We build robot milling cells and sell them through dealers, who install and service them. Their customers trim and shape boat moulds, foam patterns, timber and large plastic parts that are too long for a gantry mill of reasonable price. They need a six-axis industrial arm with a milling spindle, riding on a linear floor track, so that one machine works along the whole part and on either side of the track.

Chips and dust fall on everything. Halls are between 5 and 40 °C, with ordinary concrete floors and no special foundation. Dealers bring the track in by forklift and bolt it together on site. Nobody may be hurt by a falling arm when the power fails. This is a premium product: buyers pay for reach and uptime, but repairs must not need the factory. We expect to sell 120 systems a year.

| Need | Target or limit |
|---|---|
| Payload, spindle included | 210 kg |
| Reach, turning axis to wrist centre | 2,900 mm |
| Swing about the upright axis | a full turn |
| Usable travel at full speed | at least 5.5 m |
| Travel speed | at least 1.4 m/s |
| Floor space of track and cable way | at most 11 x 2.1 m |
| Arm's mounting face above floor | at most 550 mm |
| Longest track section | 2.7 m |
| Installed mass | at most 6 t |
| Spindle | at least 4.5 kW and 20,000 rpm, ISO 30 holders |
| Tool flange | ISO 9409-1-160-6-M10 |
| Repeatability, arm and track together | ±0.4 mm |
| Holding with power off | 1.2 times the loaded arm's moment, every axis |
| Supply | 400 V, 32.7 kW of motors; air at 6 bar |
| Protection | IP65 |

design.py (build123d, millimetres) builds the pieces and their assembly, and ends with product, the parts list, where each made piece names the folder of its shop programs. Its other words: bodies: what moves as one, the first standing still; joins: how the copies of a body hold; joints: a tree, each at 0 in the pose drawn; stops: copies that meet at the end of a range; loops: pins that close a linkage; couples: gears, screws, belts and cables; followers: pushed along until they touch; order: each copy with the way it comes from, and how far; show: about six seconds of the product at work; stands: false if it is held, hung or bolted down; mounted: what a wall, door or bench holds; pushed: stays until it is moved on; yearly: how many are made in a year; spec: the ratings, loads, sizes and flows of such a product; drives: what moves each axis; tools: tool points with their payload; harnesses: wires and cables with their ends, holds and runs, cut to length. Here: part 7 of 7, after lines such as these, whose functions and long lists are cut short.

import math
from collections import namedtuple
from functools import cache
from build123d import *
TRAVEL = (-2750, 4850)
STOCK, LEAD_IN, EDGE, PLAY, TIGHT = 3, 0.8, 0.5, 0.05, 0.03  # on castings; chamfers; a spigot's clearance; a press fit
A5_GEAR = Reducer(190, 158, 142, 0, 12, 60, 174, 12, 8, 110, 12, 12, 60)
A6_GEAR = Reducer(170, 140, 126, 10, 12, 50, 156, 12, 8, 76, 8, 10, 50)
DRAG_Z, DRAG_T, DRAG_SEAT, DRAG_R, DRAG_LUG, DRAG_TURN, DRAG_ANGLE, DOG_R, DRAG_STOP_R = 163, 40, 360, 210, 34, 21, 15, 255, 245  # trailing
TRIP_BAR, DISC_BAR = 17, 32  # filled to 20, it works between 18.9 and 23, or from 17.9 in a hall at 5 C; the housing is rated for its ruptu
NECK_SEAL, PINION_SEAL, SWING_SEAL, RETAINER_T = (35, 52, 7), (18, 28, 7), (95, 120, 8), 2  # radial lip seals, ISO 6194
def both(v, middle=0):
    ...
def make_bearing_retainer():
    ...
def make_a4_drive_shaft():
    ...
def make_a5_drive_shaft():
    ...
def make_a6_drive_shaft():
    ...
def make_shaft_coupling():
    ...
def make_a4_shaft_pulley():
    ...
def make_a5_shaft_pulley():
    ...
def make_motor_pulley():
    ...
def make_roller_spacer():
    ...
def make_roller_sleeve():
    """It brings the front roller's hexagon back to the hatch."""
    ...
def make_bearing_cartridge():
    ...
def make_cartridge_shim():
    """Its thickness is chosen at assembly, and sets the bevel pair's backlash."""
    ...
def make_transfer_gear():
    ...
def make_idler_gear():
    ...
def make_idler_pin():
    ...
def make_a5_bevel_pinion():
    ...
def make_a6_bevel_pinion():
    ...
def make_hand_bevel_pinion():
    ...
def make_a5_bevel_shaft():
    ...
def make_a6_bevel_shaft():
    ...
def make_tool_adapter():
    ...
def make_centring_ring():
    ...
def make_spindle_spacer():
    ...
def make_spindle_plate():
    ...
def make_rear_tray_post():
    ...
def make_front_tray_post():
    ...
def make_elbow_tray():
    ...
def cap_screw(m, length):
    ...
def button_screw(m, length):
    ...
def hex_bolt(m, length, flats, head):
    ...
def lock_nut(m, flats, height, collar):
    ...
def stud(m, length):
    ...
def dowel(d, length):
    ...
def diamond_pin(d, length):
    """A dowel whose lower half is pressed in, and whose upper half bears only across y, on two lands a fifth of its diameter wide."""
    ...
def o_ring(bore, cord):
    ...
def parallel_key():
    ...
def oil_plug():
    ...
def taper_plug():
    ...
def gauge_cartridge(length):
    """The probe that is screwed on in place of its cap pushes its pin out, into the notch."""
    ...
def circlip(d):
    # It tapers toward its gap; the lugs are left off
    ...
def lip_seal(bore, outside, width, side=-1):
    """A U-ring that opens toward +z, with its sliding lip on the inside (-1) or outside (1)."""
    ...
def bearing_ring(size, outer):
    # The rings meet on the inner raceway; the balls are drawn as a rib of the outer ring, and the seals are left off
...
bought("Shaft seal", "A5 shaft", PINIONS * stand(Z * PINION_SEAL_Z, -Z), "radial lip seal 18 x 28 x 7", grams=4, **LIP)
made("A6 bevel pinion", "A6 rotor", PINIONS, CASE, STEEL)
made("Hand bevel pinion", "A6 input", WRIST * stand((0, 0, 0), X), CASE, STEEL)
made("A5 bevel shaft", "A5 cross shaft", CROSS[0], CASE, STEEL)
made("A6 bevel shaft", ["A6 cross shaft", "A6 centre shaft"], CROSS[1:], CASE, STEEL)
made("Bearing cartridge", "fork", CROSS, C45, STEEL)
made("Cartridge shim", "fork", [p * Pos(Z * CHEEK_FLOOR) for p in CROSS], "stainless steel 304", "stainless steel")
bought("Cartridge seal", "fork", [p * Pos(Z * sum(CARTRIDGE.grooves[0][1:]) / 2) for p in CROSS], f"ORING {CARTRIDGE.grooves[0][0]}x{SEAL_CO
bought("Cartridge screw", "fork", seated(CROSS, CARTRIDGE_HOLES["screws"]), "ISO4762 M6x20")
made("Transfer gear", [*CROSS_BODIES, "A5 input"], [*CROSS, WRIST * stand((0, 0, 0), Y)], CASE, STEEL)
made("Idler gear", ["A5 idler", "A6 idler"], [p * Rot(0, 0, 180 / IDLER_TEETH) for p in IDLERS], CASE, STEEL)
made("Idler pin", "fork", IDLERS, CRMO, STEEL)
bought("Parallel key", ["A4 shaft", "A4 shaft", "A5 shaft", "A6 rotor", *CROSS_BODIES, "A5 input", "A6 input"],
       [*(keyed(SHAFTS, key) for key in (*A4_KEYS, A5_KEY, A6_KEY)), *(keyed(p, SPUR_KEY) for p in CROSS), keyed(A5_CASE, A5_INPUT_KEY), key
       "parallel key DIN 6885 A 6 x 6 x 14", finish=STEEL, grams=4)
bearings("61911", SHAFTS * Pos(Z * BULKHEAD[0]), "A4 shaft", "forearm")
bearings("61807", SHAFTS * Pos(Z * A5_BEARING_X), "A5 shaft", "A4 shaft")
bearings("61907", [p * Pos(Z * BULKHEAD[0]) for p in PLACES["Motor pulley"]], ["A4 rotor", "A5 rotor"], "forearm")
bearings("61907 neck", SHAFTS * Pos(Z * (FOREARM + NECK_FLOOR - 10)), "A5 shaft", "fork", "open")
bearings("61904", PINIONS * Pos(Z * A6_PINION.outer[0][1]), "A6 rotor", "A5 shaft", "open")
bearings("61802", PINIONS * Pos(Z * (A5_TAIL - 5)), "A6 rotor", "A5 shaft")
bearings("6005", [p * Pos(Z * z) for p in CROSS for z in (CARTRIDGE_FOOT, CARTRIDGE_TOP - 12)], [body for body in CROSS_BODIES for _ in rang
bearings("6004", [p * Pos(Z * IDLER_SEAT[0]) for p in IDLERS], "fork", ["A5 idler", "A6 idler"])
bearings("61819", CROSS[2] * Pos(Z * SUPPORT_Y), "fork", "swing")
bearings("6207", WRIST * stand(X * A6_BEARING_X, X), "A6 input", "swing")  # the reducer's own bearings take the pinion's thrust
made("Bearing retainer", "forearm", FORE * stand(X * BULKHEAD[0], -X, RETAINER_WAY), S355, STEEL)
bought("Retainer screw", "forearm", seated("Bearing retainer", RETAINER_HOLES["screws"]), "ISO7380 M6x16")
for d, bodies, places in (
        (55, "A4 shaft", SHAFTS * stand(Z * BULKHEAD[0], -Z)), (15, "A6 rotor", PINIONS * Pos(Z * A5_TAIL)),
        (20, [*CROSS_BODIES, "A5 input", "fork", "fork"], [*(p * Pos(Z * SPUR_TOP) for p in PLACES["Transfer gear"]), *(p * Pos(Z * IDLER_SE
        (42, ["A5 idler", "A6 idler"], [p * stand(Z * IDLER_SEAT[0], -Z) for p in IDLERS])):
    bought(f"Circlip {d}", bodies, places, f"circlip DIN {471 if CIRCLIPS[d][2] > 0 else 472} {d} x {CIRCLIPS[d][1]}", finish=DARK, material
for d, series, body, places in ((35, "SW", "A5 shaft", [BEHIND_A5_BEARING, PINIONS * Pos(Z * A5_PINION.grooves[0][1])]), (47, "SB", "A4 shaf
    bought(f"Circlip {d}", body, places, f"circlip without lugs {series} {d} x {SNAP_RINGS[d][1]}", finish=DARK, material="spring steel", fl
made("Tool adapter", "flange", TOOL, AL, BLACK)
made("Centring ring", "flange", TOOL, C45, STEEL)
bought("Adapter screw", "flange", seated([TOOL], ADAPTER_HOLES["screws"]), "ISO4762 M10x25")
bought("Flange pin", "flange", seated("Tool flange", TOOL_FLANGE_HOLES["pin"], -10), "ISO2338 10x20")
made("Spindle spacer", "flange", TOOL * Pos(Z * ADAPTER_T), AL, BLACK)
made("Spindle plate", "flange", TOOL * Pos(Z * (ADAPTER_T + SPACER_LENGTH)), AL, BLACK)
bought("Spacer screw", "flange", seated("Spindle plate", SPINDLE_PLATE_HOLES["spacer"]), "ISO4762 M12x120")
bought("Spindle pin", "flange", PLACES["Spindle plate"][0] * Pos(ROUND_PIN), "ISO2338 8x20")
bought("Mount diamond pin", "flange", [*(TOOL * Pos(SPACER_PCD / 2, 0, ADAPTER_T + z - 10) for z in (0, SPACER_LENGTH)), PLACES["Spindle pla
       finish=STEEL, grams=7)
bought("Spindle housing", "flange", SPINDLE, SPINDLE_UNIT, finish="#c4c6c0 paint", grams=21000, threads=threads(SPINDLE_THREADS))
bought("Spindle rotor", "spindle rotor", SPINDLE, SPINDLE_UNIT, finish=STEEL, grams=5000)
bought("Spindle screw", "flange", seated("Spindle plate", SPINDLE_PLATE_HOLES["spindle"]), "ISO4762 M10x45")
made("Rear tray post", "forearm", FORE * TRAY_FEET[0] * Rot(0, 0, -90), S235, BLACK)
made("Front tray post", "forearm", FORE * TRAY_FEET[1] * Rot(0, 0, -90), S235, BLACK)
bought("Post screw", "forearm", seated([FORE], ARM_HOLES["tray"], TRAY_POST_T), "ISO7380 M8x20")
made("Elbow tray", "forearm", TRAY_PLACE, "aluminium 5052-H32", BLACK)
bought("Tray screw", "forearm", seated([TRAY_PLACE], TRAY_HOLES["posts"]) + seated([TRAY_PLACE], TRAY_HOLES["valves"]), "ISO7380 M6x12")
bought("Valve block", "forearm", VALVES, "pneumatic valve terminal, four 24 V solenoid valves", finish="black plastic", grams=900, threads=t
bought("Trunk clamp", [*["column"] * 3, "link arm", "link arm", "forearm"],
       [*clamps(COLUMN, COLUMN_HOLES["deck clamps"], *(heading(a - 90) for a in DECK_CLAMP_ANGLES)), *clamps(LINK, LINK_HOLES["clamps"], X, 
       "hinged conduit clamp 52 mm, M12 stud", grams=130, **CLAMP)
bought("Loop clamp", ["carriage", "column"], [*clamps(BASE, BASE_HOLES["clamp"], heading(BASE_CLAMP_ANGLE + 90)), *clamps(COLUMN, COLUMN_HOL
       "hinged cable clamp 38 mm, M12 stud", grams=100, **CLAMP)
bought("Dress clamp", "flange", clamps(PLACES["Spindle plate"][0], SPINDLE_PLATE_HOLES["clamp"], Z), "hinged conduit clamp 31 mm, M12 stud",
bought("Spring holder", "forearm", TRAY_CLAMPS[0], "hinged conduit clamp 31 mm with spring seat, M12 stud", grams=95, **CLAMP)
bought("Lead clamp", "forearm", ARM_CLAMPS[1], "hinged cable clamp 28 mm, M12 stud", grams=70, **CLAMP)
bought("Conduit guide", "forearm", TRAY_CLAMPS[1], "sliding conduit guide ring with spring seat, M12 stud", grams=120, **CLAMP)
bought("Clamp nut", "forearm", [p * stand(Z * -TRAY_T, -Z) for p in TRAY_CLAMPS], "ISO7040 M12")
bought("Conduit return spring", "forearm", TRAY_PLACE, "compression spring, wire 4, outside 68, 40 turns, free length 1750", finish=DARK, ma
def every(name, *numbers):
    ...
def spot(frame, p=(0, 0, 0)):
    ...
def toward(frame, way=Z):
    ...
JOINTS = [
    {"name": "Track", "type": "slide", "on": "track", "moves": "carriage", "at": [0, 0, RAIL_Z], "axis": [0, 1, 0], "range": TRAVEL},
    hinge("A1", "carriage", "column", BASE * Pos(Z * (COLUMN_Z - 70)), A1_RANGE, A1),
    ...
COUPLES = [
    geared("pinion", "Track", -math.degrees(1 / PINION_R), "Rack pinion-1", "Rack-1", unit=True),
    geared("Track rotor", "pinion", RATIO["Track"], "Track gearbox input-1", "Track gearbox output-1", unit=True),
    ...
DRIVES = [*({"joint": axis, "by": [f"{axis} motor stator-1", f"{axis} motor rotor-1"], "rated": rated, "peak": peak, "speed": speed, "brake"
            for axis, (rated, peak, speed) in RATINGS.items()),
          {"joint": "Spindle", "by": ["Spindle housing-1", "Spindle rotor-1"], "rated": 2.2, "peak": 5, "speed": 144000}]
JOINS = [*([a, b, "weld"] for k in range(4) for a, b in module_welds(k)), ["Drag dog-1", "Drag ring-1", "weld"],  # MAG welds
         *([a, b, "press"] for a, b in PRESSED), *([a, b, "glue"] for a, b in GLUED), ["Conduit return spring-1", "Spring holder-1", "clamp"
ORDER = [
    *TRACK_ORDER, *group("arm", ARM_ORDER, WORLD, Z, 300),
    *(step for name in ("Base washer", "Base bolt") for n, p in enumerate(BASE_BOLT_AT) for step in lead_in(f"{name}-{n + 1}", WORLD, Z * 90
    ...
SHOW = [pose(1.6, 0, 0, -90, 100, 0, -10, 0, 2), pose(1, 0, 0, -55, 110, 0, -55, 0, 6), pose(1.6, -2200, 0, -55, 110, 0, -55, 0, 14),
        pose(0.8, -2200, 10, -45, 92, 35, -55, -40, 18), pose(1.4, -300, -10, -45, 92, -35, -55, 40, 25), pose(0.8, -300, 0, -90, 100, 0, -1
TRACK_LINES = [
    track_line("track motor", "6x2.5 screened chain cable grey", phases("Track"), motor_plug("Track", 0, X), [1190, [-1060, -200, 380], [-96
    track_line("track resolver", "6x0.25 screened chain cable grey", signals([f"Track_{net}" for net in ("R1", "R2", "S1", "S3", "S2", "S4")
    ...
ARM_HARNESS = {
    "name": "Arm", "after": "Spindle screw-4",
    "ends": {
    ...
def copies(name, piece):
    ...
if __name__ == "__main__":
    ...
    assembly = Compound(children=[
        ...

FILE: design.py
        *copies("A5 reducer output", reducer_output(A5_GEAR)),  # A5 reducer output
        *copies("A5 reducer input", reducer_input(A5_GEAR)),  # A5 reducer input
        *copies("A5 case screw", cap_screw(8, 25)),  # A5 case screw
        *copies("A5 case seal", o_ring(154, 2.5)),  # A5 case seal
        *copies("A6 reducer case", reducer_case(A6_GEAR)),  # A6 reducer case
        *copies("A6 reducer output", reducer_output(A6_GEAR)),  # A6 reducer output
        *copies("A6 reducer input", reducer_input(A6_GEAR)),  # A6 reducer input
        *copies("A6 case screw", cap_screw(8, 30)),  # A6 case screw
        *copies("A6 case seal", o_ring(136, 2.5)),  # A6 case seal
        *copies("A1 output screw", cap_screw(16, 55)),  # A1 output screw
        *copies("A2 output screw", cap_screw(16, 55)),  # A2 output screw
        *copies("A3 output screw", cap_screw(16, 55)),  # A3 output screw
        *copies("A4 output screw", cap_screw(10, 45)),  # A4 output screw
        *copies("A5 output screw", cap_screw(12, 70)),  # A5 output screw
        *copies("A6 output screw", cap_screw(10, 25)),  # A6 output screw
        *copies("Oil plug", oil_plug()),  # Oil plug
        *copies("Wrist oil plug", taper_plug()),  # Wrist oil plug
        *copies("Gauge cartridge", gauge_cartridge(GAUGES["Gauge cartridge"])),  # Gauge cartridge
        *copies("A5 gauge cartridge", gauge_cartridge(GAUGES["A5 gauge cartridge"])),  # A5 gauge cartridge
        *copies("A6 gauge cartridge", gauge_cartridge(GAUGES["A6 gauge cartridge"])),  # A6 gauge cartridge
        *copies("A4 drive shaft", make_a4_drive_shaft()),  # A4 drive shaft
        *copies("A5 drive shaft", make_a5_drive_shaft()),  # A5 drive shaft
        *copies("Needle bearing HK2016", needle_bearing("HK2016")),  # Needle bearing HK2016
        *copies("Needle bearing HK3516", needle_bearing("HK3516")),  # Needle bearing HK3516
        *copies("Shaft seal", lip_seal(PINION_SEAL[0], PINION_SEAL[1] + 3 * TIGHT, PINION_SEAL[2])),  # Shaft seal
        *copies("A6 drive shaft", make_a6_drive_shaft()),  # A6 drive shaft
        *copies("Shaft coupling", make_shaft_coupling()),  # Shaft coupling
        *copies("Coupling set screw", stud(6, 8)),  # Coupling set screw
        *copies("A4 shaft pulley", make_a4_shaft_pulley()),  # A4 shaft pulley
        *copies("A5 shaft pulley", make_a5_shaft_pulley()),  # A5 shaft pulley
        *copies("Motor pulley", make_motor_pulley()),  # Motor pulley
        *copies("Timing belt", timing_belt()),  # Timing belt
        *copies("Tension roller hub", roller_hub()),  # Tension roller hub
        *copies("Tension roller", roller_wheel()),  # Tension roller
        *copies("Roller spacer", make_roller_spacer()),  # Roller spacer
        *copies("Roller sleeve", make_roller_sleeve()),  # Roller sleeve
        *copies("Roller bolt", hex_bolt(8, 100, 13, 5.3)),  # Roller bolt
        *copies("A5 bevel pinion", make_a5_bevel_pinion()),  # A5 bevel pinion
        *copies("A6 bevel pinion", make_a6_bevel_pinion()),  # A6 bevel pinion
        *copies("Hand bevel pinion", make_hand_bevel_pinion()),  # Hand bevel pinion
        *copies("A5 bevel shaft", make_a5_bevel_shaft()),  # A5 bevel shaft
        *copies("A6 bevel shaft", make_a6_bevel_shaft()),  # A6 bevel shaft
        *copies("Bearing cartridge", make_bearing_cartridge()),  # Bearing cartridge
        *copies("Cartridge shim", make_cartridge_shim()),  # Cartridge shim
        *copies("Cartridge seal", o_ring(91, 2.5)),  # Cartridge seal
        *copies("Cartridge screw", cap_screw(6, 20)),  # Cartridge screw
        *copies("Transfer gear", make_transfer_gear()),  # Transfer gear
        *copies("Idler gear", make_idler_gear()),  # Idler gear
        *copies("Idler pin", make_idler_pin()),  # Idler pin
        *copies("Parallel key", parallel_key()),  # Parallel key
        *copies("Bearing 61911 inner ring", bearing_ring("61911", outer=False)),  # Bearing 61911 inner ring
        *copies("Bearing 61911 outer ring", bearing_ring("61911", outer=True)),  # Bearing 61911 outer ring
        *copies("Bearing 61807 inner ring", bearing_ring("61807", outer=False)),  # Bearing 61807 inner ring
        *copies("Bearing 61807 outer ring", bearing_ring("61807", outer=True)),  # Bearing 61807 outer ring
        *copies("Bearing 61907 inner ring", bearing_ring("61907", outer=False)),  # Bearing 61907 inner ring
        *copies("Bearing 61907 outer ring", bearing_ring("61907", outer=True)),  # Bearing 61907 outer ring
        *copies("Bearing 61907 neck inner ring", bearing_ring("61907", outer=False)),  # Bearing 61907 neck inner ring
        *copies("Bearing 61907 neck outer ring", bearing_ring("61907", outer=True)),  # Bearing 61907 neck outer ring
        *copies("Bearing 61904 inner ring", bearing_ring("61904", outer=False)),  # Bearing 61904 inner ring

        *copies("Bearing 61904 outer ring", bearing_ring("61904", outer=True)),  # Bearing 61904 outer ring
        *copies("Bearing 61802 inner ring", bearing_ring("61802", outer=False)),  # Bearing 61802 inner ring
        *copies("Bearing 61802 outer ring", bearing_ring("61802", outer=True)),  # Bearing 61802 outer ring
        *copies("Bearing 6005 inner ring", bearing_ring("6005", outer=False)),  # Bearing 6005 inner ring
        *copies("Bearing 6005 outer ring", bearing_ring("6005", outer=True)),  # Bearing 6005 outer ring
        *copies("Bearing 6004 inner ring", bearing_ring("6004", outer=False)),  # Bearing 6004 inner ring
        *copies("Bearing 6004 outer ring", bearing_ring("6004", outer=True)),  # Bearing 6004 outer ring
        *copies("Bearing 61819 inner ring", bearing_ring("61819", outer=False)),  # Bearing 61819 inner ring
        *copies("Bearing 61819 outer ring", bearing_ring("61819", outer=True)),  # Bearing 61819 outer ring
        *copies("Bearing 6207 inner ring", bearing_ring("6207", outer=False)),  # Bearing 6207 inner ring
        *copies("Bearing 6207 outer ring", bearing_ring("6207", outer=True)),  # Bearing 6207 outer ring
        *copies("Bearing retainer", make_bearing_retainer()),  # Bearing retainer
        *copies("Retainer screw", button_screw(6, 16)),  # Retainer screw
        *copies("Circlip 55", circlip(55)),  # Circlip 55
        *copies("Circlip 15", circlip(15)),  # Circlip 15
        *copies("Circlip 35", circlip(35)),  # Circlip 35
        *copies("Circlip 47", circlip(47)),  # Circlip 47
        *copies("Circlip 20", circlip(20)),  # Circlip 20
        *copies("Circlip 42", circlip(42)),  # Circlip 42
        *copies("Tool adapter", make_tool_adapter()),  # Tool adapter
        *copies("Centring ring", make_centring_ring()),  # Centring ring
        *copies("Adapter screw", cap_screw(10, 25)),  # Adapter screw
        *copies("Flange pin", dowel(10, 20)),  # Flange pin
        *copies("Spindle spacer", make_spindle_spacer()),  # Spindle spacer
        *copies("Spindle plate", make_spindle_plate()),  # Spindle plate
        *copies("Spacer screw", cap_screw(12, 120)),  # Spacer screw
        *copies("Spindle pin", dowel(8, 20)),  # Spindle pin
        *copies("Mount diamond pin", diamond_pin(8, 20)),  # Mount diamond pin
        *copies("Spindle housing", spindle_housing()),  # Spindle housing
        *copies("Spindle rotor", spindle_rotor()),  # Spindle rotor
        *copies("Spindle screw", cap_screw(10, 45)),  # Spindle screw
        *copies("Rear tray post", make_rear_tray_post()),  # Rear tray post
        *copies("Front tray post", make_front_tray_post()),  # Front tray post
        *copies("Post screw", button_screw(8, 20)),  # Post screw
        *copies("Elbow tray", make_elbow_tray()),  # Elbow tray
        *copies("Tray screw", button_screw(6, 12)),  # Tray screw
        *copies("Valve block", valve_block()),  # Valve block
        *copies("Trunk clamp", conduit_clamp(*CLAMPS["Trunk clamp"])),  # Trunk clamp
        *copies("Loop clamp", conduit_clamp(*CLAMPS["Loop clamp"])),  # Loop clamp
        *copies("Dress clamp", conduit_clamp(*CLAMPS["Dress clamp"])),  # Dress clamp
        *copies("Spring holder", conduit_clamp(*CLAMPS["Spring holder"], SPRING_SPIGOT)),  # Spring holder
        *copies("Lead clamp", conduit_clamp(*CLAMPS["Lead clamp"])),  # Lead clamp
        *copies("Conduit guide", conduit_clamp(*CLAMPS["Conduit guide"], SPRING_SPIGOT)),  # Conduit guide
        *copies("Clamp nut", lock_nut(12, 18, 10.8, 3.6)),  # Clamp nut
        *copies("Conduit return spring", return_spring()),  # Conduit return spring
    ])

product = {
    "name": "Six-axis industrial milling robot on a linear floor track",
    "yearly": 120,
    "pieces": PIECES,
    "bodies": BODIES,
    "joins": JOINS,
    "joints": JOINTS,
    "couples": COUPLES,
    "loops": [{"between": ["piston rod", "link arm"], "at": spot(COLUMN, EYE), "axis": toward(LINK)}],
    "followers": [{"joint": "trailing stop", "between": ["Drag dog-1", "Striker-1"], "pushed": True}],
    "stops": [{"joint": "Track", "at": TRAVEL[0], "between": ["Carriage leg-1", "Track buffer-2"]}, {"joint": "Track", "at": TRAVEL[1], "between": ["Carriage leg-2", "Track buffer-3"]},
              *({"joint": "trailing stop", "at": at, "between": ["Drag ring-1", stop]} for at, stop in zip(both(DRAG_TURN), every("Crash buffer")))],
    "drives": DRIVES,
    "tools": [{"on": "Tool flange-1", "at": spot(TOOL), "payload_kg": 210}],
    "harnesses": [ARM_HARNESS, *TRACK_LINES],
    "order": ORDER,
    "show": SHOW,
    "stands": False,
    "mounted": every("Floor plate") + every("Floor anchor"),
    # Estimated from volumes and the bought parts' weights: track 3,100 kg, carriage 700 kg, arm with spindle and tray 1,440 kg.
    "spec": {"grams": 5240000, "volts": 400, "watts": 32700, "ip": 65, "loads": [{"in": "Counterbalance housing-1", "bar": DISC_BAR}]},
}
